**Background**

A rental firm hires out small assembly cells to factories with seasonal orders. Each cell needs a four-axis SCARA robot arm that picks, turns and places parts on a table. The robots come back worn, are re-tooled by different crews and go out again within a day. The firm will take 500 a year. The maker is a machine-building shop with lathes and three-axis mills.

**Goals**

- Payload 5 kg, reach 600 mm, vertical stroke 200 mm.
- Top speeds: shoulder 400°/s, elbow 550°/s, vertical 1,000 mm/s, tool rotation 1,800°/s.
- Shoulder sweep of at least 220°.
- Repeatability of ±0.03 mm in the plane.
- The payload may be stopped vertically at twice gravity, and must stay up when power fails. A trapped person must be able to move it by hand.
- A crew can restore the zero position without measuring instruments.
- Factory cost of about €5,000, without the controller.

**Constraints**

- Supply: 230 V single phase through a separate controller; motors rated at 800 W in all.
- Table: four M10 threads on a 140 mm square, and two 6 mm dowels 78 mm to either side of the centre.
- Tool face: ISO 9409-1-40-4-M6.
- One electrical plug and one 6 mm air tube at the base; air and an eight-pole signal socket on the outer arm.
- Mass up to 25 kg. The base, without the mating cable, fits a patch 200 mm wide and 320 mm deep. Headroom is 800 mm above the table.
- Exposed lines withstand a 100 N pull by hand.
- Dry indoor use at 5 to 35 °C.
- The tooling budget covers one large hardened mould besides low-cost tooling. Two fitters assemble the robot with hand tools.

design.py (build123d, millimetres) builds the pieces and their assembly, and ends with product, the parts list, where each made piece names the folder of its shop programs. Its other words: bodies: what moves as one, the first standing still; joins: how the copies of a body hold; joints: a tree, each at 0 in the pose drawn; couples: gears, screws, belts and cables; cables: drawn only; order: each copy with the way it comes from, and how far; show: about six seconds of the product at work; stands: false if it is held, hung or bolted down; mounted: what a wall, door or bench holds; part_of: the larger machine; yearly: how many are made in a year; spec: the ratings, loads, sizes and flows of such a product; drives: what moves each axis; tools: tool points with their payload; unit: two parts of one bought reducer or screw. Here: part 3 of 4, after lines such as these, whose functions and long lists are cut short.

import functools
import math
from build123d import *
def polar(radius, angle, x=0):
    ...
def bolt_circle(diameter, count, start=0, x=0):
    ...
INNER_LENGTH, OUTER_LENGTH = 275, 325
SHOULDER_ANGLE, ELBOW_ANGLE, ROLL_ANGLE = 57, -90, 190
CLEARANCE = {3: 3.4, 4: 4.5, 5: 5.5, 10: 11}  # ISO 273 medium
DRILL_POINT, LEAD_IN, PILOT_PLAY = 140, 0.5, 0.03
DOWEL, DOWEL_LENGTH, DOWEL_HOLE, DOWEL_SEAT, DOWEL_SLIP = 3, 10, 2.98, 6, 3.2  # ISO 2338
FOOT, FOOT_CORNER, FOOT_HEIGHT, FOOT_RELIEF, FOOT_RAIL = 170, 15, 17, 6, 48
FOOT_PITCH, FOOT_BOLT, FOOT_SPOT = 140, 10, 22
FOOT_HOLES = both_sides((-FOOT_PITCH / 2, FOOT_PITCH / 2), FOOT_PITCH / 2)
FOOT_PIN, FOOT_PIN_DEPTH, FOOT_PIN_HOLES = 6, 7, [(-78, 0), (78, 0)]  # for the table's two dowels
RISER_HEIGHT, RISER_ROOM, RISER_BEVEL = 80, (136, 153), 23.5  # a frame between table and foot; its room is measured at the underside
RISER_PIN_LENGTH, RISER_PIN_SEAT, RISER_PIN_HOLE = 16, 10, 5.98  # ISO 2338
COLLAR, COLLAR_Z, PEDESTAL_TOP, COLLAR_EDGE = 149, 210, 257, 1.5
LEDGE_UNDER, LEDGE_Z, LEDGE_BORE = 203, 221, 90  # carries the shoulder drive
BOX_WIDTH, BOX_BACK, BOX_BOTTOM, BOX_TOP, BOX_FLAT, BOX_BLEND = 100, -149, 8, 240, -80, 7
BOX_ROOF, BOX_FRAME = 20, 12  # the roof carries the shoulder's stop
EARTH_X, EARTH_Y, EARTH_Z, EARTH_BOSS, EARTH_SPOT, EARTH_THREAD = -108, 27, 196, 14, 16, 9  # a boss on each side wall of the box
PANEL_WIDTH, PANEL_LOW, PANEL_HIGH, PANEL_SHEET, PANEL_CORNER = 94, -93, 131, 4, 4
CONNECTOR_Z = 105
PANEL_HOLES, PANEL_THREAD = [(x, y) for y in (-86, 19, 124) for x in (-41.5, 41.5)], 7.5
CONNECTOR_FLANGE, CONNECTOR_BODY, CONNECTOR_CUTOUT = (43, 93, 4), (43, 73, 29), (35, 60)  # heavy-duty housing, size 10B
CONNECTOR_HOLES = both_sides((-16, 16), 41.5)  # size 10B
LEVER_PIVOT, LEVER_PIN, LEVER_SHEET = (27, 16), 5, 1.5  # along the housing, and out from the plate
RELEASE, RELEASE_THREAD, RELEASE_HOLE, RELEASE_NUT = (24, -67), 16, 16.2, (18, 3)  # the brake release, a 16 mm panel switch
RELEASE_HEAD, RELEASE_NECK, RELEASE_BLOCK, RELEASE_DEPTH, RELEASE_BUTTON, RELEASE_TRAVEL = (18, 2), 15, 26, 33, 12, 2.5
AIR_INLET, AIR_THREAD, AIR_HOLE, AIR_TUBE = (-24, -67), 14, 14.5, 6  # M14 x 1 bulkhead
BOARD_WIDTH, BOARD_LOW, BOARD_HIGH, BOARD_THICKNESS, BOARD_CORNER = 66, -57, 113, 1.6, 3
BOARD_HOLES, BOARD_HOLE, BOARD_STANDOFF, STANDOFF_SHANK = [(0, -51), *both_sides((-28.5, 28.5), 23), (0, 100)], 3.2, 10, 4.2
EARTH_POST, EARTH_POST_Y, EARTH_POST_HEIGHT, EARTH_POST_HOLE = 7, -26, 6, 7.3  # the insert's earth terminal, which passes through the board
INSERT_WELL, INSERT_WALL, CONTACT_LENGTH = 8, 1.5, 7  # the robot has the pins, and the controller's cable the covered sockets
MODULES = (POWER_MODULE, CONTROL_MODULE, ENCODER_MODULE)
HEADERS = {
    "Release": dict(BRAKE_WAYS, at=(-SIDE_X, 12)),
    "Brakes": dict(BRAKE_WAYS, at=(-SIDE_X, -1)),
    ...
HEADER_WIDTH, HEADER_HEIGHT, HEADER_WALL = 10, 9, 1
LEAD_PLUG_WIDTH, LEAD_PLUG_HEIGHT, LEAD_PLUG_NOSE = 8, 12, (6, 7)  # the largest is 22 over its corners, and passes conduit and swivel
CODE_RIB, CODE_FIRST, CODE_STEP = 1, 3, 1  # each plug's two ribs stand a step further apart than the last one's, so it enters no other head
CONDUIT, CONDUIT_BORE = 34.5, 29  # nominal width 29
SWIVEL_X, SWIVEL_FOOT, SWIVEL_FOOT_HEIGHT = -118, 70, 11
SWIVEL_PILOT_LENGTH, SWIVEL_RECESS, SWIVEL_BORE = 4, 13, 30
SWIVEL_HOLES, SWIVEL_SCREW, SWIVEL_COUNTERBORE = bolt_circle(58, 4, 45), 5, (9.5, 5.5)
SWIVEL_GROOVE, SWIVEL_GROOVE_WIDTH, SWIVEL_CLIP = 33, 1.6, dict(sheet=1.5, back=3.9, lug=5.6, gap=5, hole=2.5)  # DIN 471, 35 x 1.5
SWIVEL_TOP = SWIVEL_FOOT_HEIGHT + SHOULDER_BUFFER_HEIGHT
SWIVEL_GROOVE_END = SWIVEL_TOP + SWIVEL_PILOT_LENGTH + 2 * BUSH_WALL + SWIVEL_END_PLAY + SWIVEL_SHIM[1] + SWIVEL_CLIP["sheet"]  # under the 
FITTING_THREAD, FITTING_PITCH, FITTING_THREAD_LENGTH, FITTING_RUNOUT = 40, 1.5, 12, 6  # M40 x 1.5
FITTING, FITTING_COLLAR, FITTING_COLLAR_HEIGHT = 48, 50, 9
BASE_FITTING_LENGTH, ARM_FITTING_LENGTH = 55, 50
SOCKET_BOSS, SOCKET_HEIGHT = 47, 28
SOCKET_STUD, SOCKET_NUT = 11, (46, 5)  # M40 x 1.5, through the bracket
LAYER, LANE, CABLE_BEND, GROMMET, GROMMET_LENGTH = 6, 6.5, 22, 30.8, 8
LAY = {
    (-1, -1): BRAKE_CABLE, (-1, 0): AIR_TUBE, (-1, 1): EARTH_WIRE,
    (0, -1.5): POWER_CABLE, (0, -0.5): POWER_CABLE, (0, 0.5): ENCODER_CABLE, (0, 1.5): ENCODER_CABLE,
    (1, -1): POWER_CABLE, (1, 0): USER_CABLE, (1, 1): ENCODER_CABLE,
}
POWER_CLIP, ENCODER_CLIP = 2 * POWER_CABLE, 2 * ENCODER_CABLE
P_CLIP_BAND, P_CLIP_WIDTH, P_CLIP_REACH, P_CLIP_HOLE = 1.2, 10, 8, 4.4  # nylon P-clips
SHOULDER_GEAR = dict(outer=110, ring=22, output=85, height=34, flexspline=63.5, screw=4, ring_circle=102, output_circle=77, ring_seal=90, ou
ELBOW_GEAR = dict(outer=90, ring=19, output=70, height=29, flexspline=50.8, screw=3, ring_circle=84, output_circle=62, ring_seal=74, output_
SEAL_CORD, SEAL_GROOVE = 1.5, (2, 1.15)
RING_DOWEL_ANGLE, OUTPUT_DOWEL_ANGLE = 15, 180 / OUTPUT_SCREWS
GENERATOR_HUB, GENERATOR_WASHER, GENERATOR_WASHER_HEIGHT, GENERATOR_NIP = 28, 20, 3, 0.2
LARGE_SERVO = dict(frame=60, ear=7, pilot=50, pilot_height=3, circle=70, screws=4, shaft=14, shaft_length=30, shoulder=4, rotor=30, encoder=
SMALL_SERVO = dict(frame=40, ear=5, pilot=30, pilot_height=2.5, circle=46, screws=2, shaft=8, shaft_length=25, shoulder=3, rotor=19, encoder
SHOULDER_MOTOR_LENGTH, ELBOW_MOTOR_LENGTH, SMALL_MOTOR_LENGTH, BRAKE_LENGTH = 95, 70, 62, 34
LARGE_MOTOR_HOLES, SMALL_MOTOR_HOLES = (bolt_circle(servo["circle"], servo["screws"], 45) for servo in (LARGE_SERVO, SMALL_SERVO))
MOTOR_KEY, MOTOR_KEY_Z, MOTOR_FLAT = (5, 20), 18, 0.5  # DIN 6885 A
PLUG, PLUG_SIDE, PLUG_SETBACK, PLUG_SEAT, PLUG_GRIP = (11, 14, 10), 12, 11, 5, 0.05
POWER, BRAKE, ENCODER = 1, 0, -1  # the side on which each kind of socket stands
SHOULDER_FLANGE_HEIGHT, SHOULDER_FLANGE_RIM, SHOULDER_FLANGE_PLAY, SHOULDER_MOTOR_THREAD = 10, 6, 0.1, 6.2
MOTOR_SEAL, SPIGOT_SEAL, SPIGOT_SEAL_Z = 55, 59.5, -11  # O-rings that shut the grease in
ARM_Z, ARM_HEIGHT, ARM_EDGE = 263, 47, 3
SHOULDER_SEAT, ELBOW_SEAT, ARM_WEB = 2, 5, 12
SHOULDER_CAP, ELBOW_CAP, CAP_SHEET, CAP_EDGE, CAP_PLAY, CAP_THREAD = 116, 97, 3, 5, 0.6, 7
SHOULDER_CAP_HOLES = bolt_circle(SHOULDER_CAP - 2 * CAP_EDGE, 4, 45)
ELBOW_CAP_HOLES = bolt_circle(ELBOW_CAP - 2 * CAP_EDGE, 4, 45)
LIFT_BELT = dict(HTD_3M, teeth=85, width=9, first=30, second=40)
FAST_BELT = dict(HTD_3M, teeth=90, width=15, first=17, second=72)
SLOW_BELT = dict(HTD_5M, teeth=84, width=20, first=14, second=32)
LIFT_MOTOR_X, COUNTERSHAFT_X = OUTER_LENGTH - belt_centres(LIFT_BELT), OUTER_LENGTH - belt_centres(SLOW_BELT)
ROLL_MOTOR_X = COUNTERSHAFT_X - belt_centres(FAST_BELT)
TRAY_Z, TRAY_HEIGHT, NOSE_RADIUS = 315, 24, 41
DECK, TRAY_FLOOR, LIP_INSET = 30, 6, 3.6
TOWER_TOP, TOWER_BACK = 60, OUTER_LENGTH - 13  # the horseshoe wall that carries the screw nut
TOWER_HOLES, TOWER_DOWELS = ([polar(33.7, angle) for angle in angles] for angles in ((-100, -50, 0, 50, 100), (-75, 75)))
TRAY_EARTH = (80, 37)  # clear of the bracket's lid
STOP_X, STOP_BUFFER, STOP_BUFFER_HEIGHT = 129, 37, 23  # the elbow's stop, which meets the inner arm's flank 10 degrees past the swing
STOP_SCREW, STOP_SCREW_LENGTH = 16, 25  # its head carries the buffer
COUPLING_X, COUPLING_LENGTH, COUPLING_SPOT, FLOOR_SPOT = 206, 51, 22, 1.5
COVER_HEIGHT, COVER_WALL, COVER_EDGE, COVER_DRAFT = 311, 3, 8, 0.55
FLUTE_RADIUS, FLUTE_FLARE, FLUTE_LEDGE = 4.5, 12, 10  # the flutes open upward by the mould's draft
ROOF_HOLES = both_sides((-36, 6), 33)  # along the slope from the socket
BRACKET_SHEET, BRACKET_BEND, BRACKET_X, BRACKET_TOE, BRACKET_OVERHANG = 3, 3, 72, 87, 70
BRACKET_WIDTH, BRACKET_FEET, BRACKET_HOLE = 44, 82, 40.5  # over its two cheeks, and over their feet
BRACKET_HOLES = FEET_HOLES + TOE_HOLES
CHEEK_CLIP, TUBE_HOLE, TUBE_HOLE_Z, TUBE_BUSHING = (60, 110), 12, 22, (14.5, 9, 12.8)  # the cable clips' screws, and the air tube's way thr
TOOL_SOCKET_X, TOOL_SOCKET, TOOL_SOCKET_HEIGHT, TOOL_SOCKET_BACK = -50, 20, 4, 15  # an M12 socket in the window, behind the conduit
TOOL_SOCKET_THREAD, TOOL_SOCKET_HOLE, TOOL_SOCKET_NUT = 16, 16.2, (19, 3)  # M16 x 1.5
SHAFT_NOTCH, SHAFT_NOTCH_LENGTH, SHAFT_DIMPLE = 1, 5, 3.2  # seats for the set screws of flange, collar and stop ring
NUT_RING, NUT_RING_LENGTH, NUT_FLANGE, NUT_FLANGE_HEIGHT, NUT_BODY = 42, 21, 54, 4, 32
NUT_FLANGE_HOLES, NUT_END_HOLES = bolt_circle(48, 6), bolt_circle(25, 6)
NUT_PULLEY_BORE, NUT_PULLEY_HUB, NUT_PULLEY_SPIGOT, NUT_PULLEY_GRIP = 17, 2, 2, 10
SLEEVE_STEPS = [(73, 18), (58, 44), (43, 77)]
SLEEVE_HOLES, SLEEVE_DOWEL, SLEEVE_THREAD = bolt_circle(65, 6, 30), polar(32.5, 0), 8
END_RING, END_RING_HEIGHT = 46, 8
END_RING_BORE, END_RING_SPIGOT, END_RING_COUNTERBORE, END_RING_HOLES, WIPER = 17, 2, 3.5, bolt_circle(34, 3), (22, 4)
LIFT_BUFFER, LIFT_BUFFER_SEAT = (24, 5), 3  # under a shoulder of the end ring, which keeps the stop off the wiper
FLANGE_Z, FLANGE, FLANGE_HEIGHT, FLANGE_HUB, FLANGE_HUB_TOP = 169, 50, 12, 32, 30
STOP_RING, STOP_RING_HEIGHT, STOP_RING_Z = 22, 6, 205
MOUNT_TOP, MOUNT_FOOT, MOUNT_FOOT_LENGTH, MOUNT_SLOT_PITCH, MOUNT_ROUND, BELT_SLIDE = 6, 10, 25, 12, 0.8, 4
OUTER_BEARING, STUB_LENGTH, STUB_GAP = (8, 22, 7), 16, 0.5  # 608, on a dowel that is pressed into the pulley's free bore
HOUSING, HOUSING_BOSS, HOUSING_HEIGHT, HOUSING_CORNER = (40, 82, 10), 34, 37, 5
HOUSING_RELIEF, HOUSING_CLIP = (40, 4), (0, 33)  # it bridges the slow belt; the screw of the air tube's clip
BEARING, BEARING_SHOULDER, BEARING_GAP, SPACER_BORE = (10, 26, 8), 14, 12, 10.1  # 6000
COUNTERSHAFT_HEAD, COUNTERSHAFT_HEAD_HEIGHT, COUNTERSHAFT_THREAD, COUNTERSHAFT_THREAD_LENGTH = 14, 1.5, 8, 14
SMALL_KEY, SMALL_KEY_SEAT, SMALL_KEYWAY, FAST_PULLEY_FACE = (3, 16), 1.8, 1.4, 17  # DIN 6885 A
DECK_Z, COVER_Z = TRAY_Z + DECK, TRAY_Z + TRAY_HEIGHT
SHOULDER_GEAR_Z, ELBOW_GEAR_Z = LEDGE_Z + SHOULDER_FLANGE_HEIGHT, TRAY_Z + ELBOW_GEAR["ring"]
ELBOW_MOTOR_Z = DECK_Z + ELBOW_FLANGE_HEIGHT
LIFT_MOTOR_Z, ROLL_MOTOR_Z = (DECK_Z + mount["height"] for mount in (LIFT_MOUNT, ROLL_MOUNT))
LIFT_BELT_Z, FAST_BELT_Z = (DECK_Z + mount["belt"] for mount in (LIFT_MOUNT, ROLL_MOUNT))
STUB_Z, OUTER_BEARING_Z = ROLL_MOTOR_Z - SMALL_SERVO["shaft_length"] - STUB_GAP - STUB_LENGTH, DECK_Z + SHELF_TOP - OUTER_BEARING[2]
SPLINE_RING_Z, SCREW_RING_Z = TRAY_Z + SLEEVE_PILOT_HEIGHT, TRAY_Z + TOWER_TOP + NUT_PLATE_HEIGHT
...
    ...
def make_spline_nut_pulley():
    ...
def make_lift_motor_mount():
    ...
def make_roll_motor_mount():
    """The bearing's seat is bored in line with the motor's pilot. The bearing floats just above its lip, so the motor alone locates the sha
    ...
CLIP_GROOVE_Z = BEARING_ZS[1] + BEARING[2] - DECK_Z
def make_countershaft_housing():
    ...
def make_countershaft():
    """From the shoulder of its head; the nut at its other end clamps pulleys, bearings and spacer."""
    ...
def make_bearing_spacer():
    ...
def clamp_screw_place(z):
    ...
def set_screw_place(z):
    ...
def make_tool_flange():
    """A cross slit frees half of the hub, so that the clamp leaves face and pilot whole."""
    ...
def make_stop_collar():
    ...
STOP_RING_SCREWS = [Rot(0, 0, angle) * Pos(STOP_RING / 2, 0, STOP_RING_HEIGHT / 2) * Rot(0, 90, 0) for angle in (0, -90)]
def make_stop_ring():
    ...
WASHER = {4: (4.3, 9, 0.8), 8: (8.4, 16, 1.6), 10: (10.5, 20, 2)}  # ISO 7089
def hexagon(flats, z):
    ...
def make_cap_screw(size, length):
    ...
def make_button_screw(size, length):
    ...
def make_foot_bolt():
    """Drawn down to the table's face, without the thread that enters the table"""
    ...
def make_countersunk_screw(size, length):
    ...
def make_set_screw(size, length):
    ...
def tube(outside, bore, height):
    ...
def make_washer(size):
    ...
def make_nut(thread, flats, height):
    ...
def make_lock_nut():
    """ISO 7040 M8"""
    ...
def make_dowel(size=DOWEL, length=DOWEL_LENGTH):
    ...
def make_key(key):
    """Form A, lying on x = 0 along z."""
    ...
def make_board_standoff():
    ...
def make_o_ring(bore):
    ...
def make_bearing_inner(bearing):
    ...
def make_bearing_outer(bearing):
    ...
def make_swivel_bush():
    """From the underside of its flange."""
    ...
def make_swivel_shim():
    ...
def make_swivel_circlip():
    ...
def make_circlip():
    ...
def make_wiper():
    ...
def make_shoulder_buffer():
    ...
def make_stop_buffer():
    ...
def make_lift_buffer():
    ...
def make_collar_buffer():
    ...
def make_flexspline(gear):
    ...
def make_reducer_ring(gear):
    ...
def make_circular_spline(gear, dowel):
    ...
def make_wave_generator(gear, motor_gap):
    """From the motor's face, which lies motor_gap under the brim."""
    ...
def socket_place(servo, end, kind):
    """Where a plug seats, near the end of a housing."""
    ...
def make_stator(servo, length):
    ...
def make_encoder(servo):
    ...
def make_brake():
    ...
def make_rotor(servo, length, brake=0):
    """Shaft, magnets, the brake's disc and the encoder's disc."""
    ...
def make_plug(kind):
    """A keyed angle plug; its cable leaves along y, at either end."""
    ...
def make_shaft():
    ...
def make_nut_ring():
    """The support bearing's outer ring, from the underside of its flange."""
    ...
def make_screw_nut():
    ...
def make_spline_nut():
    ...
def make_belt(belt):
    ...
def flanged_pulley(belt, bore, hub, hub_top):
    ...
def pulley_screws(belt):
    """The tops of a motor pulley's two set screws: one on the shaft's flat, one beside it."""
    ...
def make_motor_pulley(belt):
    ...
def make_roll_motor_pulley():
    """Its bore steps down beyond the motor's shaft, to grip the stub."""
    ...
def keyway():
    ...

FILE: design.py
def make_countershaft_pinion():
    with BuildPart() as pulley:
        add(flanged_pulley(SLOW_BELT, BEARING[0], BEARING_SHOULDER, BEARING_ZS[0] - SLOW_BELT_Z))
        keyway()
    return pulley.part


def make_countershaft_wheel():
    with BuildPart() as pulley:
        extrude(pulley_teeth(FAST_BELT, "second"), amount=FAST_PULLEY_FACE / 2, both=True)
        Cylinder(BEARING_SHOULDER / 2, FAST_BELT_Z - BEARING_ZS[1] - BEARING[2], align=DOWN)
        Hole(BEARING[0] / 2)
        with PolarLocations(20, 6):
            Hole(8)
        keyway()
    return pulley.part


# Connectors and fittings, from the face that they seat on


def make_connector_housing():
    with BuildPart() as housing:
        for width, length, height in (CONNECTOR_FLANGE, CONNECTOR_BODY):
            with BuildSketch():
                RectangleRounded(width, length, 4)
            extrude(amount=height)
        with BuildSketch(Plane.YZ):
            with Locations(*[(side * LEVER_PIVOT[0], LEVER_PIVOT[1]) for side in (-1, 1)]):
                Circle(LEVER_PIN / 2)
        extrude(amount=CONNECTOR_BODY[0] / 2 + 2 * LEVER_SHEET, both=True)
        with BuildSketch():
            RectangleRounded(CONNECTOR_CUTOUT[0] - 1, CONNECTOR_CUTOUT[1] - 1, 2)
        extrude(amount=CONNECTOR_BODY[2], mode=Mode.SUBTRACT)
        through(at(CONNECTOR_HOLES, CONNECTOR_FLANGE[2]), CLEARANCE[4], CONNECTOR_FLANGE[2])
    return housing.part


def make_connector_insert():
    """Three modules in a frame: 230 V below, 24 V in the middle, encoders above. Their solder pins are not drawn"""
    face, post = CONNECTOR_BODY[2] + 1, Pos(0, EARTH_POST_Y, -BOARD_STANDOFF) * FLIP
    with BuildPart() as insert:
        with BuildSketch(Plane.XY.offset(-BOARD_STANDOFF)):
            RectangleRounded(CONNECTOR_CUTOUT[0] - 1, CONNECTOR_CUTOUT[1] - 1, 2)
        extrude(amount=BOARD_STANDOFF + face)
        with BuildSketch(Plane.XY.offset(face)):
            RectangleRounded(*[size - 1 - 2 * INSERT_WALL for size in CONNECTOR_CUTOUT], 1)
        extrude(amount=-INSERT_WELL, mode=Mode.SUBTRACT)
        for module in MODULES:
            with Locations(*at(contacts(module), face - INSERT_WELL)):
                Cylinder(module["pin"] / 2, CONTACT_LENGTH, align=UP)
        with Locations(post):
            Cylinder(EARTH_POST / 2, EARTH_POST_HEIGHT, align=UP)
        through([post * Pos(0, 0, EARTH_POST_HEIGHT)], 4, EARTH_THREAD)
    return insert.part


def contacts(module):
    """A module's two rows, the lower one first."""
    count, pitch = module["count"], module["pitch"]
    return [((k - (count - 1) / 2) * pitch, y) for y in module["rows"] for k in range(count)]


def lead_length(name):
    return HEADERS[name]["ways"] * HEADERS[name]["pitch"]


def lead_key(name, plane, grip=0):
    """The nose of a plug on the board, with its two ribs."""
    width, code = LEAD_PLUG_NOSE[0], CODE_FIRST + CODE_STEP * list(HEADERS).index(name)
    with BuildSketch(plane) as outline:
        Rectangle(width + grip, lead_length(name) + grip)
        with Locations((width / 2, -code / 2), (width / 2, code / 2)):
            Rectangle(2 * CODE_RIB, CODE_RIB)
    return outline.sketch


def make_header(name):
    """From the board's face. Its solder pins are not drawn"""
    with BuildPart() as header:
        Box(HEADER_WIDTH, lead_length(name) + 2 * HEADER_WALL, HEADER_HEIGHT, align=UP)
        extrude(lead_key(name, Plane.XY.offset(HEADER_HEIGHT)), amount=-LEAD_PLUG_NOSE[1], mode=Mode.SUBTRACT)
    return header.part


def make_lead_plug(name):
    """From the header's mouth. Its latch is not drawn"""
    with BuildPart() as plug:
        Box(LEAD_PLUG_WIDTH, lead_length(name), LEAD_PLUG_HEIGHT, align=UP)
        chamfer(plug.edges().group_by(Axis.Z)[-1], LEAD_IN)
        extrude(lead_key(name, Plane.XY, PLUG_GRIP), amount=-LEAD_PLUG_NOSE[1])
    return plug.part


def make_release_switch():
    (head, top), well, block = RELEASE_HEAD, RELEASE_BUTTON + 0.2, RELEASE_THREAD - 2
    floor = top - 2 * RELEASE_TRAVEL - 0.1
    outside = [(0, -RELEASE_BLOCK), (block, -RELEASE_BLOCK), (block, -RELEASE_NECK), (RELEASE_THREAD, -RELEASE_NECK), (RELEASE_THREAD, 0), (head, 0), (head, top)]
    with BuildPart() as switch:
        revolve(turned_section([*outside, (well, top), (well, floor), (0, floor)], (6,), 0.8), Axis.Z)
        with Locations(*at([(x, 0) for x in (-4, 0, 4)], -RELEASE_BLOCK)):  # solder tabs
            Box(0.5, 2.8, RELEASE_DEPTH - RELEASE_BLOCK, align=DOWN)
    return switch.part


def make_release_button():
    with BuildPart() as button:
        with Locations((0, 0, RELEASE_HEAD[1] - RELEASE_TRAVEL)):
            Cylinder(RELEASE_BUTTON / 2, RELEASE_TRAVEL + 0.3, align=UP)
        fillet(button.edges().sort_by(Axis.Z)[-1], 0.25)
    return button.part


def make_connector_lever():
    half = CONNECTOR_BODY[0] / 2
    with BuildPart() as lever:
        with BuildSketch(Plane.YZ) as cheek:
            Polygon((22, 11), (53, 11), (53, 17), (48, 27), (40, 37), (30, 37), (30, 31), (37, 30), (37, 24), (22, 21), align=None)
            fillet(cheek.vertices(), 1.5)
            with Locations(LEVER_PIVOT):
                Circle(LEVER_PIN / 2, mode=Mode.SUBTRACT)
        extrude(amount=half + LEVER_SHEET, both=True)
        with Locations((0, 48, 0)):
            Box(2 * half, CONNECTOR_BODY[1], CONNECTOR_FLANGE[1], align=(Align.CENTER, Align.MAX, Align.CENTER), mode=Mode.SUBTRACT)
    return lever.part


def push_in_end(top):
    """The bore of a fitting that takes the air tube, from its collar down."""
    return [(AIR_TUBE + 0.2, top), (AIR_TUBE + 0.2, top - 12), (4, top - 12)]


AIR_NECK, AIR_END = 10, 19  # thread and collar behind the seat


def make_air_inlet():
    with BuildPart() as union:
        outside = [(11, -AIR_END), (11, -AIR_NECK), (AIR_THREAD, -AIR_NECK), (AIR_THREAD, 0), (12, 0), (12, 9)]
        revolve(half_section([*outside, *push_in_end(9), *[(d, -z) for d, z in push_in_end(AIR_END)[::-1]]]), Axis.Z)
        extrude(hexagon(17, 0), amount=4)
        through([Pos(0, 0, 9)], AIR_TUBE + 0.2, 12)
    return union.part


def make_air_coupling():
    end = COUPLING_LENGTH
    outside = [(11, -AIR_END), (11, -AIR_NECK), (AIR_THREAD, -AIR_NECK), (AIR_THREAD, 0), (17, 0), (17, end - 6), (14, end)]
    with BuildPart() as coupling:
        extrude(hexagon(22, 0), amount=16)
        extrude(hexagon(19, 18), amount=16)
        revolve(half_section([(0, 0), (26, 0), (26, 14), (21, 16), (18, 18), (22.5, 19.5), (22.5, 32.5), (18, 34), (0, 34)]), Axis.Z, mode=Mode.INTERSECT)
        revolve(half_section([*outside, (0, end), (0, -AIR_END)]), Axis.Z)
        sink([Location()], (10, end), (10, end - 18), (4, end - 18), *[(d, -z) for d, z in push_in_end(AIR_END)[::-1]])
    return coupling.part


def make_tool_socket():
    top, thread = TOOL_SOCKET_HEIGHT, TOOL_SOCKET_THREAD
    outside = [(0, -TOOL_SOCKET_BACK), (thread, -TOOL_SOCKET_BACK), (thread, 0), (TOOL_SOCKET, 0), (TOOL_SOCKET, top)]
    with BuildPart() as socket:
        revolve(turned_section([*outside, (12, top), (12, top - 9), (8, top - 9), (8, top - 1), (0, top - 1)], (1, 4)), Axis.Z)
        through(at(bolt_circle(5.5, 7) + [(0, 0)], top), 0.9, 6)
    return socket.part


def conduit_fitting(outside, length):
    """A straight fitting for the corrugated conduit, which it grips from its mouth."""
    neck = [(CONDUIT_BORE, -FITTING_THREAD_LENGTH), (FITTING_THREAD - 2, -FITTING_THREAD_LENGTH), (FITTING_THREAD, 1 - FITTING_THREAD_LENGTH), (FITTING_THREAD, 0)]
    return half_section([*neck, *outside, (CONDUIT + 0.5, length), (CONDUIT + 0.5, length - 28), (CONDUIT_BORE, length - 28)])


def make_base_fitting():
    top, collar = BASE_FITTING_LENGTH, FITTING_COLLAR_HEIGHT
    waist = [(FITTING_COLLAR, 0), (FITTING_COLLAR, collar), (FITTING - 4, collar), (FITTING - 4, collar + 5), (FITTING - 2, collar + 5)]
    with BuildPart() as fitting:
        revolve(conduit_fitting([*waist, (FITTING, top - 6), (FITTING + 1, top - 6), (FITTING + 1, top)], top), Axis.Z)
        through([Rot(0, 0, 60 * k) * Pos(FITTING / 2, 0, top - 14) * Rot(0, 90, 0) for k in range(6)], 6, 2.5)  # windows of its catches
    return fitting.part


def make_fitting_ring():
    return tube(FITTING - 1, FITTING - 4, 5)


def make_arm_fitting():
    top = ARM_FITTING_LENGTH
    body = [(FITTING_COLLAR, 0), (FITTING_COLLAR, 2), (FITTING - 4, 3), (FITTING - 4, 20), (FITTING, 20), (FITTING, top - 2), (FITTING - 3, top)]
    with BuildPart() as fitting:
        extrude(hexagon(FITTING - 3, 3), amount=15)
        Cylinder(FITTING_COLLAR / 2 - 0.5, top, align=UP, mode=Mode.INTERSECT)
        Hole(FITTING / 2 - 4)
        revolve(conduit_fitting(body, top), Axis.Z)
        through([Rot(0, 0, 60 * k) * Pos(FITTING / 2, 0, top - 14) * Rot(0, 90, 0) for k in range(6)], 11, 2.5)  # windows of the locking ring
    return fitting.part


def make_harness_grommet():
    """It grips each cable when it is pushed into the cable way."""
    with BuildPart() as grommet:
        Cylinder(GROMMET / 2, GROMMET_LENGTH, align=UP)
        for (layer, lane), size in LAY.items():
            through([Pos(layer * LAYER, lane * LANE, GROMMET_LENGTH)], size, GROMMET_LENGTH)
    return grommet.part


def make_tube_bushing():
    """From the face of the sheet that it snaps into."""
    (head, bore, barb), neck, back = TUBE_BUSHING, TUBE_HOLE - 0.1, -BRACKET_SHEET
    outside = [(head, 1.5), (head, 0), (neck, 0), (neck, back), (barb, back), (TUBE_HOLE - 1, back - 4)]
    with BuildPart() as bushing:
        revolve(turned_section([*outside, (bore, back - 4), (bore, 1.5)], (0, 7)), Axis.Z)
        with PolarLocations(bore / 2, 4):  # slits between its four fingers
            Box(head / 2, 1.5, head, align=DOWN, mode=Mode.SUBTRACT)
    return bushing.part


def clip_loop(size):
    """The middle of a P-clip's loop from the foot of its screw: along x, and up."""
    return -size / 2 - P_CLIP_REACH, size / 2 + P_CLIP_BAND


def make_p_clip(size):
    x, z = clip_loop(size)
    with BuildPart() as clip:
        with BuildSketch(Plane.XZ):
            with Locations((x, 0)):
                Rectangle(P_CLIP_WIDTH / 2 - x, 2 * P_CLIP_BAND, align=Align.MIN)
            with Locations((x, z)):
                Circle(z)
                Circle(size / 2, mode=Mode.SUBTRACT)
        extrude(amount=P_CLIP_WIDTH / 2, both=True)
        fillet(clip.edges().filter_by(Axis.Z).group_by(Axis.X)[-1], 0.4 * P_CLIP_WIDTH)
        through([Pos(0, 0, 2 * P_CLIP_BAND)], P_CLIP_HOLE, 2 * P_CLIP_BAND)
    return clip.part


TERMINAL_SHEET, TERMINAL_NECK, TERMINAL_BARREL, TERMINAL_BARREL_LENGTH, LOCK_WASHER = 0.8, 7, 4.6, 10, 0.5
STRAIGHT_BARREL = Plane((TERMINAL_NECK, 0, TERMINAL_BARREL / 2 + 0.1), x_dir=(0, 1, 0), z_dir=(1, 0, 0))
ANGLED_BARREL = Plane((TERMINAL_NECK + 1.5, 0, TERMINAL_SHEET / 2))


def make_lock_washer():
    with BuildPart() as washer:
        add(tube(8, WASHER[4][0], LOCK_WASHER))
        with PolarLocations(4, 10):
            Box(2, 0.6, LOCK_WASHER, align=UP, mode=Mode.SUBTRACT)
    return washer.part

def make_ring_terminal(barrel):
    """barrel: the plane on which it starts."""
    with BuildPart() as terminal:
        with BuildSketch():
            Circle(4.25)
            Rectangle(TERMINAL_NECK + 2, 3.4, align=(Align.MIN, Align.CENTER))
            Circle(WASHER[4][0] / 2, mode=Mode.SUBTRACT)
        extrude(amount=TERMINAL_SHEET)
        with BuildSketch(barrel):
            Circle(TERMINAL_BARREL / 2)
        extrude(amount=TERMINAL_BARREL_LENGTH)
    return terminal.part


# Where the links and units stand

BASE = Pos(0, 0, RISER_HEIGHT)  # the foot's face, above the table
INNER = BASE * Rot(0, 0, SHOULDER_ANGLE)
ELBOW = INNER * Pos(INNER_LENGTH, 0, 0)
OUTER = ELBOW * Rot(0, 0, ELBOW_ANGLE)
NOSE = OUTER * Pos(OUTER_LENGTH, 0, 0)
TOOL = NOSE * Rot(0, 0, ROLL_ANGLE)
SHOULDER_MOTOR = BASE * Pos(0, 0, LEDGE_Z) * Rot(0, 0, 180)
ELBOW_MOTOR = OUTER * Pos(0, 0, ELBOW_MOTOR_Z) * FLIP
LIFT_MOTOR = OUTER * Pos(LIFT_MOTOR_X, 0, LIFT_MOTOR_Z) * Rot(0, 0, 180) * FLIP
ROLL_MOTOR = OUTER * Pos(ROLL_MOTOR_X, 0, ROLL_MOTOR_Z) * FLIP
LIFT_PULLEY, ROLL_PULLEY = OUTER * Pos(LIFT_MOTOR_X, 0, LIFT_BELT_Z) * Rot(0, 0, 180), OUTER * Pos(ROLL_MOTOR_X, 0, FAST_BELT_Z)
COUNTERSHAFT = OUTER * Pos(COUNTERSHAFT_X, 0, 0)
SHOULDER_REDUCER, ELBOW_REDUCER = BASE * Pos(0, 0, SHOULDER_GEAR_Z), Pos(0, 0, ELBOW_GEAR_Z) * FLIP
SOCKET = OUTER * Pos(0, 0, DECK_Z) * BRACKET_TOP
SWIVEL = BASE * Pos(SWIVEL_X, 0, 0)
BUSH_SEATS = [SWIVEL * Pos(0, 0, BOX_TOP + SWIVEL_TOP), SWIVEL * Pos(0, 0, BOX_TOP - SWIVEL_PILOT_LENGTH) * FLIP]
GROMMETS = [SWIVEL * Pos(0, 0, BOX_TOP - SWIVEL_RECESS - GROMMET_LENGTH), SOCKET * Pos(0, 0, GROMMET_LENGTH / 2) * Rot(0, 180, 0)]
CONNECTOR = BASE * PANEL * Pos(0, 0, PANEL_SHEET)
BOARD = CONNECTOR * Pos(0, 0, -BOARD_STANDOFF) * Rot(0, 180, 0)
HEADER_SEATS = {name: BOARD * Pos(*sizes["at"], BOARD_THICKNESS) for name, sizes in HEADERS.items()}
BASE_EARTHS = [BOARD * Pos(0, EARTH_POST_Y, EARTH_POST_HEIGHT) * Rot(0, 0, -90), *[BASE * place * Rot(0, 0, 180) for place in EARTH_SEATS]]
ARM_EARTH = OUTER * Pos(*TRAY_EARTH, DECK_Z) * Rot(0, 0, -90)
ELBOW_STOP, AIR_PORT = (OUTER * Pos(x, 0, TRAY_Z) * FLIP for x in (STOP_X, COUPLING_X))
BRACKET, TOOL_PORT = OUTER * Pos(0, 0, DECK_Z), SOCKET * Pos(TOOL_SOCKET_X, 0, 0)
CLIPS = [*[BRACKET * place for place in CHEEK_HOLES], COUNTERSHAFT * Pos(*HOUSING_CLIP, DECK_Z + HOUSING[2]) * Rot(0, 0, 90)]
NUT_ON_FLOOR = Pos(0, 0, FLOOR_SPOT - TRAY_FLOOR) * FLIP
MOTORS = {
    "Shoulder": (SHOULDER_MOTOR, LARGE_SERVO, SHOULDER_MOTOR_LENGTH, 0),
    "Elbow": (ELBOW_MOTOR, LARGE_SERVO, ELBOW_MOTOR_LENGTH, 0),
    "Roll": (ROLL_MOTOR, SMALL_SERVO, SMALL_MOTOR_LENGTH, BRAKE_LENGTH),
    "Lift": (LIFT_MOTOR, SMALL_SERVO, SMALL_MOTOR_LENGTH, BRAKE_LENGTH),
}
PLUGS = {
    POWER: {axis: frame * socket_place(servo, length, POWER) for axis, (frame, servo, length, _) in MOTORS.items()},
    BRAKE: {axis: frame * socket_place(servo, length + brake, BRAKE) for axis, (frame, servo, length, brake) in MOTORS.items() if brake},
    ENCODER: {axis: frame * socket_place(servo, length + brake + servo["encoder"], ENCODER) for axis, (frame, servo, length, brake) in MOTORS.items()},
}
SHOULDER_SPLINE_DOWEL, ELBOW_SPLINE_DOWEL = output_dowel(SHOULDER_GEAR), polar(ELBOW_GEAR["output_circle"] / 2, -OUTPUT_DOWEL_ANGLE)


def fit(piece, frame, points, z, turn=Location()):
    """A copy of the piece at each point."""
    return [frame * place * piece for place in at(points, z, turn)]


def header(name):
    return HEADER_SEATS[name] * make_header(name)


def lead_plug(name):
    return HEADER_SEATS[name] * Pos(0, 0, HEADER_HEIGHT) * make_lead_plug(name)


def seal_place(gear, face):
    """An O-ring lies in the middle of its groove."""
    return Pos(0, 0, gear["height"] - SEAL_GROOVE[1] / 2 if face == "output" else SEAL_GROOVE[1] / 2)


if __name__ == "__main__":
    motor_key, small_key = make_key(MOTOR_KEY), make_key(SMALL_KEY)
    key_place, washer_place = Pos(LARGE_SERVO["shaft"] / 2 - 3, 0, MOTOR_KEY_Z), Pos(0, 0, LARGE_SERVO["shaft_length"] + GENERATOR_NIP)
    large_encoder, small_encoder, small_stator = make_encoder(LARGE_SERVO), make_encoder(SMALL_SERVO), make_stator(SMALL_SERVO, SMALL_MOTOR_LENGTH)
    small_rotor, brake, swivel_bush = make_rotor(SMALL_SERVO, SMALL_MOTOR_LENGTH, BRAKE_LENGTH), make_brake(), make_swivel_bush()
    generator_washer, nut_ring, lever, terminal = make_generator_washer(), make_nut_ring(), make_connector_lever(), make_ring_terminal(STRAIGHT_BARREL)
    bearing_inner, bearing_outer = make_bearing_inner(BEARING), make_bearing_outer(BEARING)
    lock_washer, grommet, motor_seal = make_lock_washer(), make_harness_grommet(), make_o_ring(MOTOR_SEAL)
    shoulder_output, elbow_output = ARM_Z + SHOULDER_SEAT, ARM_Z + ARM_HEIGHT - ELBOW_SEAT
    set_screw, washer = make_set_screw(4, 8), WASHER[4][2]
    assembly = Compound(children=[
        BASE * make_pedestal(),  # Pedestal-1
        BASE * Pos(0, 0, -RISER_HEIGHT) * make_riser(),  # Riser-1
        *fit(make_dowel(FOOT_PIN, RISER_PIN_LENGTH), BASE, FOOT_PIN_HOLES, -RISER_PIN_SEAT),  # Riser pin
        *fit(make_washer(FOOT_BOLT), BASE, FOOT_HOLES, FOOT_HEIGHT),  # Foot washer
        *fit(make_foot_bolt(), BASE, FOOT_HOLES, FOOT_HEIGHT + WASHER[FOOT_BOLT][2]),  # Foot bolt
        BASE * ACCESS * make_access_plate(),  # Access plate-1
        *[BASE * ACCESS * place * make_button_screw(3, 8) for place in ACCESS_HOLES],  # Access screw
        BASE * PANEL * make_connector_plate(),  # Connector plate-1
        *fit(make_button_screw(4, 10), CONNECTOR, PANEL_HOLES, 0),  # Panel screw
        CONNECTOR * make_connector_housing(),  # Connector housing-1
        CONNECTOR * make_connector_insert(),  # Connector insert-1
        *[CONNECTOR * Rot(0, 0, angle) * lever for angle in (0, 180)],  # Connector lever
        *fit(make_cap_screw(4, 8), CONNECTOR, CONNECTOR_HOLES, CONNECTOR_FLANGE[2]),  # Connector screw
        CONNECTOR * Pos(*RELEASE, 0) * make_release_switch(),  # Brake release switch-1
        CONNECTOR * Pos(*RELEASE, 0) * make_release_button(),  # Brake release button-1
        BASE * PANEL * Pos(*RELEASE, 0) * FLIP * make_nut(RELEASE_THREAD, *RELEASE_NUT),  # Brake release nut-1
        CONNECTOR * Pos(*AIR_INLET, 0) * make_air_inlet(),  # Air inlet-1
        BASE * PANEL * Pos(*AIR_INLET, 0) * FLIP * make_nut(AIR_THREAD, 17, 3),  # Air nut-1
        *fit(make_board_standoff(), CONNECTOR, board_standoffs(), 0, FLIP),  # Board standoff
        BOARD * make_junction_board(),  # Junction board-1
        *fit(make_cap_screw(3, 6), BOARD, BOARD_HOLES, BOARD_THICKNESS),  # Board screw
        header("Release"),  # Release header-1
        lead_plug("Release"),  # Release plug-1
        header("Brakes"),  # Brakes header-1
        lead_plug("Brakes"),  # Brakes plug-1
        header("User"),  # User header-1
        lead_plug("User"),  # User plug-1
        header("Shoulder encoder"),  # Shoulder encoder header-1
        lead_plug("Shoulder encoder"),  # Shoulder encoder plug-1
        header("Elbow encoder"),  # Elbow encoder header-1
        lead_plug("Elbow encoder"),  # Elbow encoder plug-1
        header("Lift encoder"),  # Lift encoder header-1
        lead_plug("Lift encoder"),  # Lift encoder plug-1
        header("Roll encoder"),  # Roll encoder header-1
        lead_plug("Roll encoder"),  # Roll encoder plug-1
        header("Shoulder power"),  # Shoulder power header-1
        lead_plug("Shoulder power"),  # Shoulder power plug-1
        header("Elbow power"),  # Elbow power header-1
        lead_plug("Elbow power"),  # Elbow power plug-1
        header("Lift power"),  # Lift power header-1
        lead_plug("Lift power"),  # Lift power plug-1
        header("Roll power"),  # Roll power header-1
        lead_plug("Roll power"),  # Roll power plug-1
        *[place * lock_washer for place in (*BASE_EARTHS, ARM_EARTH)],  # Lock washer
        *[place * Pos(0, 0, LOCK_WASHER) * terminal for place in BASE_EARTHS],  # Earth terminal
        ARM_EARTH * Pos(0, 0, LOCK_WASHER) * make_ring_terminal(ANGLED_BARREL),  # Arm earth terminal-1
        *[place * Pos(0, 0, TERMINAL_SHEET + LOCK_WASHER) * make_cap_screw(4, 8) for place in (*BASE_EARTHS, ARM_EARTH)],  # Earth screw
        SWIVEL * Pos(0, 0, BOX_TOP) * make_swivel_foot(),  # Swivel foot-1
        *[place * grommet for place in GROMMETS],  # Harness grommet
        *[place * swivel_bush for place in BUSH_SEATS],  # Swivel bush
        *fit(make_cap_screw(SWIVEL_SCREW, 16), SWIVEL, SWIVEL_HOLES, BOX_TOP + SWIVEL_FOOT_HEIGHT - SWIVEL_COUNTERBORE[1]),  # Swivel screw
        SWIVEL * Pos(0, 0, SWIVEL_STEM_Z) * make_swivel_stem(),  # Swivel stem-1
        SWIVEL * Pos(0, 0, SWIVEL_STEM_Z - SWIVEL_GROOVE_END + SWIVEL_CLIP["sheet"]) * make_swivel_shim(),  # Swivel shim-1
        SWIVEL * Pos(0, 0, SWIVEL_STEM_Z - SWIVEL_GROOVE_END) * make_swivel_circlip(),  # Swivel circlip-1
        SWIVEL * Pos(0, 0, BOX_TOP + SWIVEL_FOOT_HEIGHT) * make_shoulder_buffer(),  # Shoulder buffer-1
        SWIVEL * Pos(0, 0, BASE_FITTING_Z) * make_base_fitting(),  # Base fitting-1
        SWIVEL * Pos(0, 0, BASE_FITTING_Z + FITTING_COLLAR_HEIGHT) * make_fitting_ring(),  # Base fitting ring-1
        SHOULDER_MOTOR * make_stator(LARGE_SERVO, SHOULDER_MOTOR_LENGTH),  # Shoulder motor stator-1
        SHOULDER_MOTOR * make_rotor(LARGE_SERVO, SHOULDER_MOTOR_LENGTH),  # Shoulder motor rotor-1
        SHOULDER_MOTOR * Pos(0, 0, -SHOULDER_MOTOR_LENGTH) * large_encoder,  # Shoulder encoder-1
        BASE * Pos(0, 0, LEDGE_Z) * make_shoulder_motor_flange(),  # Shoulder motor flange-1
        SHOULDER_MOTOR * make_wave_generator(SHOULDER_GEAR, SHOULDER_FLANGE_HEIGHT),  # Shoulder wave generator-1
        SHOULDER_REDUCER * make_flexspline(SHOULDER_GEAR),  # Shoulder flexspline-1
        SHOULDER_REDUCER * make_reducer_ring(SHOULDER_GEAR),  # Shoulder bearing ring-1
        SHOULDER_REDUCER * Rot(0, 0, SHOULDER_ANGLE) * make_circular_spline(SHOULDER_GEAR, SHOULDER_SPLINE_DOWEL),  # Shoulder circular spline-1
        SHOULDER_REDUCER * seal_place(SHOULDER_GEAR, "ring") * make_o_ring(SHOULDER_GEAR["ring_seal"]),  # Shoulder brim seal-1
        SHOULDER_REDUCER * seal_place(SHOULDER_GEAR, "output") * make_o_ring(SHOULDER_GEAR["output_seal"]),  # Shoulder output seal-1
        *fit(make_cap_screw(4, 40), SHOULDER_REDUCER, ring_holes(SHOULDER_GEAR), SHOULDER_GEAR["ring"]),  # Shoulder ring screw
        *fit(make_cap_screw(4, 20), INNER, output_holes(SHOULDER_GEAR), shoulder_output + ARM_WEB),  # Shoulder output screw
        INNER * Pos(0, 0, ARM_Z) * make_inner_arm(),  # Inner arm-1
        INNER * Pos(0, 0, ARM_Z + ARM_HEIGHT - CAP_SHEET) * make_shoulder_cap(),  # Shoulder cap-1
        ELBOW * Pos(0, 0, ARM_Z + CAP_SHEET) * FLIP * make_elbow_cap(),  # Elbow cap-1
        *fit(make_countersunk_screw(3, 8), INNER, SHOULDER_CAP_HOLES, ARM_Z + ARM_HEIGHT - 0.05),  # Cap screw
        *fit(make_countersunk_screw(3, 8), ELBOW, ELBOW_CAP_HOLES, ARM_Z + 0.05, FLIP),  # Cap screw
        BASE * Pos(0, 0, PEDESTAL_TOP) * make_guard_ring(),  # Guard ring-1
        ELBOW_STOP * make_cap_screw(STOP_SCREW, STOP_SCREW_LENGTH),  # Stop screw-1
        ELBOW_STOP * make_stop_buffer(),  # Stop buffer-1
        ELBOW_MOTOR * make_stator(LARGE_SERVO, ELBOW_MOTOR_LENGTH),  # Elbow motor stator-1
        ELBOW_MOTOR * make_rotor(LARGE_SERVO, ELBOW_MOTOR_LENGTH),  # Elbow motor rotor-1
        ELBOW_MOTOR * Pos(0, 0, -ELBOW_MOTOR_LENGTH) * large_encoder,  # Elbow encoder-1
        OUTER * Pos(0, 0, ELBOW_MOTOR_Z) * make_elbow_motor_flange(),  # Elbow motor flange-1
        ELBOW_MOTOR * make_wave_generator(ELBOW_GEAR, ELBOW_MOTOR_Z - ELBOW_GEAR_Z),  # Elbow wave generator-1
        OUTER * ELBOW_REDUCER * make_flexspline(ELBOW_GEAR),  # Elbow flexspline-1
        OUTER * ELBOW_REDUCER * make_reducer_ring(ELBOW_GEAR),  # Elbow bearing ring-1
        ELBOW * ELBOW_REDUCER * make_circular_spline(ELBOW_GEAR, ELBOW_SPLINE_DOWEL),  # Elbow circular spline-1
        OUTER * ELBOW_REDUCER * seal_place(ELBOW_GEAR, "ring") * make_o_ring(ELBOW_GEAR["ring_seal"]),  # Elbow brim seal-1
        ELBOW * ELBOW_REDUCER * seal_place(ELBOW_GEAR, "output") * make_o_ring(ELBOW_GEAR["output_seal"]),  # Elbow output seal-1
        *fit(make_cap_screw(3, 40), OUTER, ring_holes(ELBOW_GEAR), TRAY_Z, FLIP),  # Elbow ring screw
        *fit(make_cap_screw(3, 20), ELBOW, output_holes(ELBOW_GEAR), elbow_output - ARM_WEB, FLIP),  # Elbow output screw
        *fit(make_cap_screw(4, 12), SHOULDER_MOTOR, LARGE_MOTOR_HOLES, -LARGE_SERVO["ear"], FLIP),  # Shoulder motor screw
        *fit(make_cap_screw(4, 14), ELBOW_MOTOR, LARGE_MOTOR_HOLES, -LARGE_SERVO["ear"], FLIP),  # Elbow motor screw
        *[motor * Pos(0, 0, SEAL_GROOVE[1] / 2) * motor_seal for motor in (SHOULDER_MOTOR, ELBOW_MOTOR)],  # Motor seal
        OUTER * Pos(0, 0, ELBOW_MOTOR_Z + SPIGOT_SEAL_Z) * make_o_ring(SPIGOT_SEAL),  # Spigot seal-1
        *[motor * key_place * motor_key for motor in (SHOULDER_MOTOR, ELBOW_MOTOR)],  # Motor key
        *[motor * washer_place * generator_washer for motor in (SHOULDER_MOTOR, ELBOW_MOTOR)],  # Generator washer
        *[motor * washer_place * Pos(0, 0, GENERATOR_WASHER_HEIGHT) * make_cap_screw(5, 12) for motor in (SHOULDER_MOTOR, ELBOW_MOTOR)],  # Generator screw
        *fit(make_dowel(), BASE, [ring_dowel(SHOULDER_GEAR)], LEDGE_Z - DOWEL_SEAT),  # Dowel
        *fit(make_dowel(), INNER, [output_dowel(SHOULDER_GEAR)], shoulder_output + DOWEL_SEAT, FLIP),  # Dowel
        *fit(make_dowel(), ELBOW, [output_dowel(ELBOW_GEAR)], elbow_output - DOWEL_SEAT),  # Dowel
        *fit(make_dowel(), OUTER, [ring_dowel(ELBOW_GEAR)], DECK_Z - DOWEL_SEAT),  # Dowel
        *fit(make_dowel(), NOSE, [SLEEVE_DOWEL], TRAY_Z + DOWEL_SEAT, FLIP),  # Dowel
        *fit(make_dowel(), NOSE, TOWER_DOWELS, TRAY_Z + TOWER_TOP - DOWEL_SEAT),  # Dowel
        OUTER * Pos(0, 0, TRAY_Z) * make_tray(),  # Tray-1
        OUTER * Pos(0, 0, COVER_Z) * make_cover(),  # Cover-1
        *fit(make_button_screw(4, 12), OUTER, COVER_HOLES, COVER_Z + FLUTE_LEDGE),  # Cover screw
        BRACKET * make_conduit_bracket(),  # Conduit bracket-1
        *fit(make_cap_screw(4, 12), OUTER, BRACKET_HOLES, DECK_Z + BRACKET_SHEET),  # Bracket screw
        BRACKET * TUBE_WAY * make_tube_bushing(),  # Tube bushing-1
        CLIPS[0] * make_p_clip(POWER_CLIP),  # Power cable clip-1
        CLIPS[1] * make_p_clip(ENCODER_CLIP),  # Encoder cable clip-1
        CLIPS[2] * make_p_clip(AIR_TUBE),  # Air tube clip-1
        *[place * Pos(0, 0, 2 * P_CLIP_BAND) * make_button_screw(4, 8) for place in CLIPS],  # Clip screw
        SOCKET * make_conduit_socket(),  # Conduit socket-1
        SOCKET * Pos(0, 0, -BRACKET_SHEET) * FLIP * make_nut(FITTING_THREAD, *SOCKET_NUT),  # Socket nut-1
        *fit(make_button_screw(3, 6), SOCKET, ROOF_HOLES, COVER_WALL),  # Roof screw
        SOCKET * Pos(0, 0, SOCKET_HEIGHT) * make_arm_fitting(),  # Arm fitting-1
        TOOL_PORT * make_tool_socket(),  # Tool socket-1
        TOOL_PORT * Pos(0, 0, -BRACKET_SHEET) * FLIP * make_nut(TOOL_SOCKET_THREAD, *TOOL_SOCKET_NUT),  # Tool socket nut-1
        AIR_PORT * make_air_coupling(),  # Air coupling-1
        AIR_PORT * NUT_ON_FLOOR * make_nut(AIR_THREAD, 17, 3),  # Air nut-2
        NOSE * Pos(0, 0, TRAY_Z) * make_sleeve(),  # Sleeve-1
        *fit(make_cap_screw(3, 25), NOSE, SLEEVE_HOLES, TRAY_Z - SLEEVE_STEPS[0][1], FLIP),  # Sleeve screw
        NOSE * Pos(0, 0, SLEEVE_END_Z) * make_end_ring(),  # End ring-1
        *fit(make_cap_screw(3, 10), NOSE, END_RING_HOLES, SLEEVE_END_Z - END_RING_HEIGHT + END_RING_COUNTERBORE, FLIP),  # End ring screw
        NOSE * Pos(0, 0, SLEEVE_END_Z + END_RING_SPIGOT - WIPER[1]) * make_wiper(),  # Wiper-1
        NOSE * Pos(0, 0, SLEEVE_END_Z - END_RING_HEIGHT + LIFT_BUFFER_SEAT) * FLIP * make_lift_buffer(),  # Lift buffer-1
        NOSE * Pos(0, 0, TRAY_Z + TOWER_TOP) * make_nut_plate(),  # Nut plate-1
        *fit(make_cap_screw(3, 16), NOSE, TOWER_HOLES, SCREW_RING_Z),  # Nut plate screw
        *[NOSE * Pos(0, 0, z) * nut_ring for z in (SPLINE_RING_Z, SCREW_RING_Z)],  # Nut bearing ring
        *[place for z in (SPLINE_RING_Z, SCREW_RING_Z) for place in fit(make_cap_screw(3, 10), NOSE, NUT_FLANGE_HOLES, z + NUT_FLANGE_HEIGHT)],  # Nut flange screw
        TOOL * Pos(0, 0, SPLINE_RING_Z) * make_spline_nut(),  # Spline nut-1
        TOOL * Pos(0, 0, SPLINE_NUT_Z) * make_spline_nut_pulley(),  # Spline nut pulley-1
        *fit(make_cap_screw(3, 16), TOOL, NUT_END_HOLES, SPLINE_NUT_Z + NUT_PULLEY_GRIP),  # Nut pulley screw
        NOSE * Pos(0, 0, SCREW_RING_Z) * make_screw_nut(),  # Screw nut-1
        NOSE * Pos(0, 0, SCREW_NUT_Z) * FLIP * make_screw_nut_pulley(),  # Screw nut pulley-1
        *fit(make_cap_screw(3, 16), NOSE, NUT_END_HOLES, SCREW_NUT_Z - NUT_PULLEY_GRIP, FLIP),  # Nut pulley screw
        TOOL * Pos(0, 0, SHAFT_Z) * make_shaft(),  # Shaft-1
        TOOL * Pos(0, 0, FLANGE_Z) * make_tool_flange(),  # Tool flange-1
        TOOL * set_screw_place(CLAMP_ZS[0]) * Pos(0, 0, -SHAFT_NOTCH) * set_screw,  # Flange set screw-1
        TOOL * Pos(0, 0, STOP_COLLAR_Z) * make_stop_collar(),  # Stop collar-1
        TOOL * set_screw_place(CLAMP_ZS[1]) * Pos(0, 0, -SHAFT_NOTCH) * set_screw,  # Collar set screw-1
        TOOL * Pos(0, 0, STOP_COLLAR_Z) * FLIP * make_collar_buffer(),  # Collar buffer-1
        *[TOOL * clamp_screw_place(z) * make_cap_screw(4, 12) for z in CLAMP_ZS],  # Clamp screw
        TOOL * Pos(0, 0, STOP_RING_Z) * make_stop_ring(),  # Stop ring-1
        *[TOOL * Pos(0, 0, STOP_RING_Z) * place * make_set_screw(3, 4) for place in STOP_RING_SCREWS],  # Stop ring screw
        OUTER * Pos(LIFT_MOTOR_X, 0, DECK_Z) * make_lift_motor_mount(),  # Lift motor mount-1
        OUTER * Pos(ROLL_MOTOR_X, 0, DECK_Z) * make_roll_motor_mount(),  # Roll motor mount-1
        *fit(make_washer(4), OUTER, MOUNT_HOLES, DECK_Z + MOUNT_FOOT),  # Slot washer
        *fit(make_washer(4), OUTER, HOUSING_HOLES, DECK_Z + HOUSING[2]),  # Slot washer
        *fit(make_cap_screw(4, 20), OUTER, MOUNT_HOLES, DECK_Z + MOUNT_FOOT + washer),  # Mount screw
        *fit(make_cap_screw(4, 20), OUTER, HOUSING_HOLES, DECK_Z + HOUSING[2] + washer),  # Housing screw
        LIFT_MOTOR * small_stator,  # Lift motor stator-1
        LIFT_MOTOR * small_rotor,  # Lift motor rotor-1
        LIFT_MOTOR * Pos(0, 0, -SMALL_MOTOR_LENGTH) * brake,  # Lift brake-1
        LIFT_MOTOR * Pos(0, 0, -SMALL_MOTOR_LENGTH - BRAKE_LENGTH) * small_encoder,  # Lift encoder-1
        ROLL_MOTOR * small_stator,  # Roll motor stator-1
        ROLL_MOTOR * small_rotor,  # Roll motor rotor-1
        ROLL_MOTOR * Pos(0, 0, -SMALL_MOTOR_LENGTH) * brake,  # Roll brake-1
        ROLL_MOTOR * Pos(0, 0, -SMALL_MOTOR_LENGTH - BRAKE_LENGTH) * small_encoder,  # Roll encoder-1
        *[place for motor in (LIFT_MOTOR, ROLL_MOTOR) for place in fit(make_cap_screw(4, 12), motor, SMALL_MOTOR_HOLES, -SMALL_SERVO["ear"], FLIP)],  # Shaft motor screw
        LIFT_PULLEY * make_motor_pulley(LIFT_BELT),  # Lift motor pulley-1
        ROLL_PULLEY * make_roll_motor_pulley(),  # Roll motor pulley-1
        *[pulley * place * make_set_screw(4, 5) for pulley, belt in ((LIFT_PULLEY, LIFT_BELT), (ROLL_PULLEY, FAST_BELT)) for place in pulley_screws(belt)],  # Pulley set screw
        OUTER * Pos(ROLL_MOTOR_X, 0, STUB_Z) * make_dowel(OUTER_BEARING[0], STUB_LENGTH),  # Pulley stub-1
        OUTER * Pos(ROLL_MOTOR_X, 0, OUTER_BEARING_Z) * make_bearing_inner(OUTER_BEARING),  # Pulley bearing inner ring-1
        OUTER * Pos(ROLL_MOTOR_X, 0, OUTER_BEARING_Z) * make_bearing_outer(OUTER_BEARING),  # Pulley bearing outer ring-1
        COUNTERSHAFT * Pos(0, 0, DECK_Z) * make_countershaft_housing(),  # Countershaft housing-1
        *[COUNTERSHAFT * Pos(0, 0, z) * bearing_outer for z in BEARING_ZS],  # Bearing outer ring
        *[COUNTERSHAFT * Pos(0, 0, z) * bearing_inner for z in BEARING_ZS],  # Bearing inner ring
        COUNTERSHAFT * Pos(0, 0, BEARING_ZS[0] + BEARING[2]) * make_bearing_spacer(),  # Bearing spacer-1
        COUNTERSHAFT * Pos(0, 0, DECK_Z + CLIP_GROOVE_Z + 0.05) * make_circlip(),  # Circlip-1
        COUNTERSHAFT * Pos(0, 0, PINION_Z) * make_countershaft(),  # Countershaft-1
        *[COUNTERSHAFT * Pos(BEARING[0] / 2 - SMALL_KEY_SEAT, 0, PINION_Z + z) * small_key for z in SMALL_KEY_ZS],  # Countershaft key
        COUNTERSHAFT * Pos(0, 0, SLOW_BELT_Z) * make_countershaft_pinion(),  # Countershaft pinion-1
        COUNTERSHAFT * Pos(0, 0, FAST_BELT_Z) * make_countershaft_wheel(),  # Countershaft wheel-1
        COUNTERSHAFT * Pos(0, 0, FAST_PULLEY_TOP) * make_washer(COUNTERSHAFT_THREAD),  # Countershaft washer-1
        COUNTERSHAFT * Pos(0, 0, FAST_PULLEY_TOP + WASHER[COUNTERSHAFT_THREAD][2]) * make_lock_nut(),  # Countershaft nut-1
        OUTER * Pos(LIFT_MOTOR_X, 0, LIFT_BELT_Z) * make_belt(LIFT_BELT),  # Lift belt-1
        OUTER * Pos(ROLL_MOTOR_X, 0, FAST_BELT_Z) * make_belt(FAST_BELT),  # Fast roll belt-1

        OUTER * Pos(COUNTERSHAFT_X, 0, SLOW_BELT_Z) * make_belt(SLOW_BELT),  # Slow roll belt-1
        *[place * make_plug(POWER) for place in PLUGS[POWER].values()],  # Motor plug
        *[place * make_plug(BRAKE) for place in PLUGS[BRAKE].values()],  # Brake plug
        *[place * make_plug(ENCODER) for place in PLUGS[ENCODER].values()],  # Encoder plug
    ])


# The harness. Each station is a body and a place whose z points along the cable.


def station(body, frame, point, way):
    along = Vector(way).normalized()
    return body, frame * Plane(point, x_dir=Vector(0, 1, 0).cross(along) if abs(along.Y) < 0.999 else (1, 0, 0), z_dir=along).location


def in_base(point, way):
    return station("base", BASE, point, way)


def in_arm(point, way):
    return station("outer arm", OUTER, point, way)


def cable(diameter, finish, stations):
    points = [[body, list(place.position), list(Plane(place).z_dir)] for body, place in stations]
    return {"d": diameter, "finish": finish, "through": points}


FORWARD, BACKWARD, UPWARD, DOWNWARD = (1, 0, 0), (-1, 0, 0), (0, 0, 1), (0, 0, -1)
CONDUIT_GRIP = 28  # its length inside each fitting
CONDUIT_WAY = [
    in_base((SWIVEL_X, 0, BASE_FITTING_Z + BASE_FITTING_LENGTH - CONDUIT_GRIP), UPWARD),
    in_base((SWIVEL_X, 0, BASE_FITTING_Z + BASE_FITTING_LENGTH), UPWARD),
    in_base((SWIVEL_X - 13, -4, 513), (-0.12, 0.1, 1)),
    station("inner arm", BASE, (-38, 172, 690), (0.78, 0.63, 0)),
    *[("outer arm", SOCKET * Pos(0, 0, SOCKET_HEIGHT + ARM_FITTING_LENGTH - depth) * Rot(0, 180, 0)) for depth in (0, CONDUIT_GRIP)],
]
BUNDLE_WAY = [
    in_base((SWIVEL_X, 0, BOX_TOP - BOX_ROOF), UPWARD),
    *CONDUIT_WAY[1:-1],
    ("outer arm", SOCKET * Pos(0, 0, -GROMMET_LENGTH / 2) * Rot(0, 180, 0)),
]
# Each cable but the three for power hangs in a loop in the box, with which the rear plate comes out 100 mm to change the cells or to unplug the harness
LOOP_TOP, LOOP_BEND = 130, 19
LOOPS = {  # the lane in which it falls from its plug, its lowest point, and where it rises
    "Elbow power": (None, None, (-48, -19)),
    "Roll power": (None, None, (-60, -20)),
    "Lift power": (None, None, (-59, -4)),
    "Lift encoder": (-9, 89, (-65, 2)),
    "Elbow encoder": (6, 75, (-50, 18)),
    "Roll encoder": (18, 80, (-52, 28)),
    "User": (29, 28, (-48, 0)),
    "Brakes": (-31, 70, (-74, -28)),
}
RUN_Y, RUN_Z = 26.5, ROLL_MOTOR_Z + 13  # the cables' way past the roll motor


def beside(way, x, y):
    return [(body, place * Pos(x, y, 0)) for body, place in way]


def bundle(layer, lane):
    """One cable's place in the bundle, from the grommet in the box through the conduit into the cover."""
    return beside(BUNDLE_WAY, layer * LAYER, lane * LANE)


def lead_mouth(name):
    return (BASE.inverse() * HEADER_SEATS[name] * Pos(0, 0, HEADER_HEIGHT + LEAD_PLUG_HEIGHT)).position


def hanging(start, end, low):
    """Down at one place of the plan, round at that height, and up at another."""
    across = Vector(*end) - Vector(*start)
    bend = across.length / 2
    return [in_base((*start, low + bend), DOWNWARD), in_base(Vector(*start, low) + across / 2, across), in_base((*end, low + bend), UPWARD)]


def from_board(name, layer, lane):
    """From its plug through its loop into the bundle."""
    (x, y, z), (fall, low, rise) = lead_mouth(name), LOOPS[name]
    if low:
        loop = [in_base((x + LOOP_BEND, fall, z - LOOP_BEND), DOWNWARD), *hanging((x + LOOP_BEND, fall), rise, low)]
    else:
        loop = [in_base((rise[0] - CABLE_BEND, y, z), FORWARD), in_base((rise[0], y, z + CABLE_BEND), UPWARD)]
    return [in_base((x, y, z), FORWARD), *loop, in_base((*rise, LOOP_TOP), UPWARD), *bundle(layer, lane)]


def through_clip(side, size, rear, inward=0):
    """Down through the clip on one cheek of the bracket, and forward beside the roll motor."""
    reach, height = clip_loop(size)
    x, y, z = CHEEK_CLIP[0] + reach, side * (BRACKET_WIDTH / 2 + height), DECK_Z + CHEEK_CLIP[1]
    way = [
        *[in_arm((x, y, z + end * P_CLIP_WIDTH / 2), DOWNWARD) for end in (1, -1)],
        in_arm((x + z - P_CLIP_WIDTH / 2 - RUN_Z, y, RUN_Z), FORWARD),
        in_arm((ROLL_MOTOR_X - 20, side * RUN_Y, RUN_Z), FORWARD),
        in_arm((ROLL_MOTOR_X + 5, side * RUN_Y, RUN_Z), FORWARD),
    ]
    return beside(way, rear, -side * inward)


def plug_mouth(kind, axis, frame, end=-1):
    return (frame.inverse() * PLUGS[kind][axis] * Pos(0, end * PLUG[1] / 2, PLUG[2] / 2)).position


def over_plug(kind, axis, x=0, z=0, way=DOWNWARD):
    """The upper mouth of a plug in the outer arm, or a place so far from it."""
    return in_arm(plug_mouth(kind, axis, OUTER) + (x, 0, z), way)


def under_plug(kind, axis, x=0, z=0, way=UPWARD):
    return in_arm(plug_mouth(kind, axis, OUTER, 1) + (x, 0, z), way)


def under_shoulder_motor(kind, start, end, low):
    """Along the floor from one lane to another, round under the motor, and up into its plug."""
    (x, y, mouth), bend = plug_mouth(kind, "Shoulder", BASE), CABLE_BEND
    return [
        in_base((x - bend, start, low), FORWARD),
        in_base((x + bend, end, low), FORWARD),
        in_base((x + 2 * bend, end, low + bend), UPWARD),
        in_base((x + bend, (end + y) / 2, low + 2 * bend), (-1, (y - end) / 2 / bend, 0)),
        in_base((x, y, low + 3 * bend), UPWARD),
        in_base((x, y, mouth), UPWARD),
    ]


def terminal_mouth(body, terminal, way, barrel=STRAIGHT_BARREL):
    """way: 1 for a wire that starts here, -1 for one that ends here."""
    return body, terminal * Pos(0, 0, LOCK_WASHER) * barrel.location * Pos(0, 0, TERMINAL_BARREL_LENGTH) * Rot(0, 90 - 90 * way, 0)


AIR_Y, AIR_Z, AIR_MOUTH_X = -AIR_INLET[0], CONNECTOR_Z + AIR_INLET[1], BOX_BACK - PANEL_SHEET + AIR_END
AIR_RISE = (-76, 35)
TUBE_Y, TUBE_Z = HOUSING_CLIP[1] + clip_loop(AIR_TUBE)[0], DECK_Z + HOUSING[2] + clip_loop(AIR_TUBE)[1]
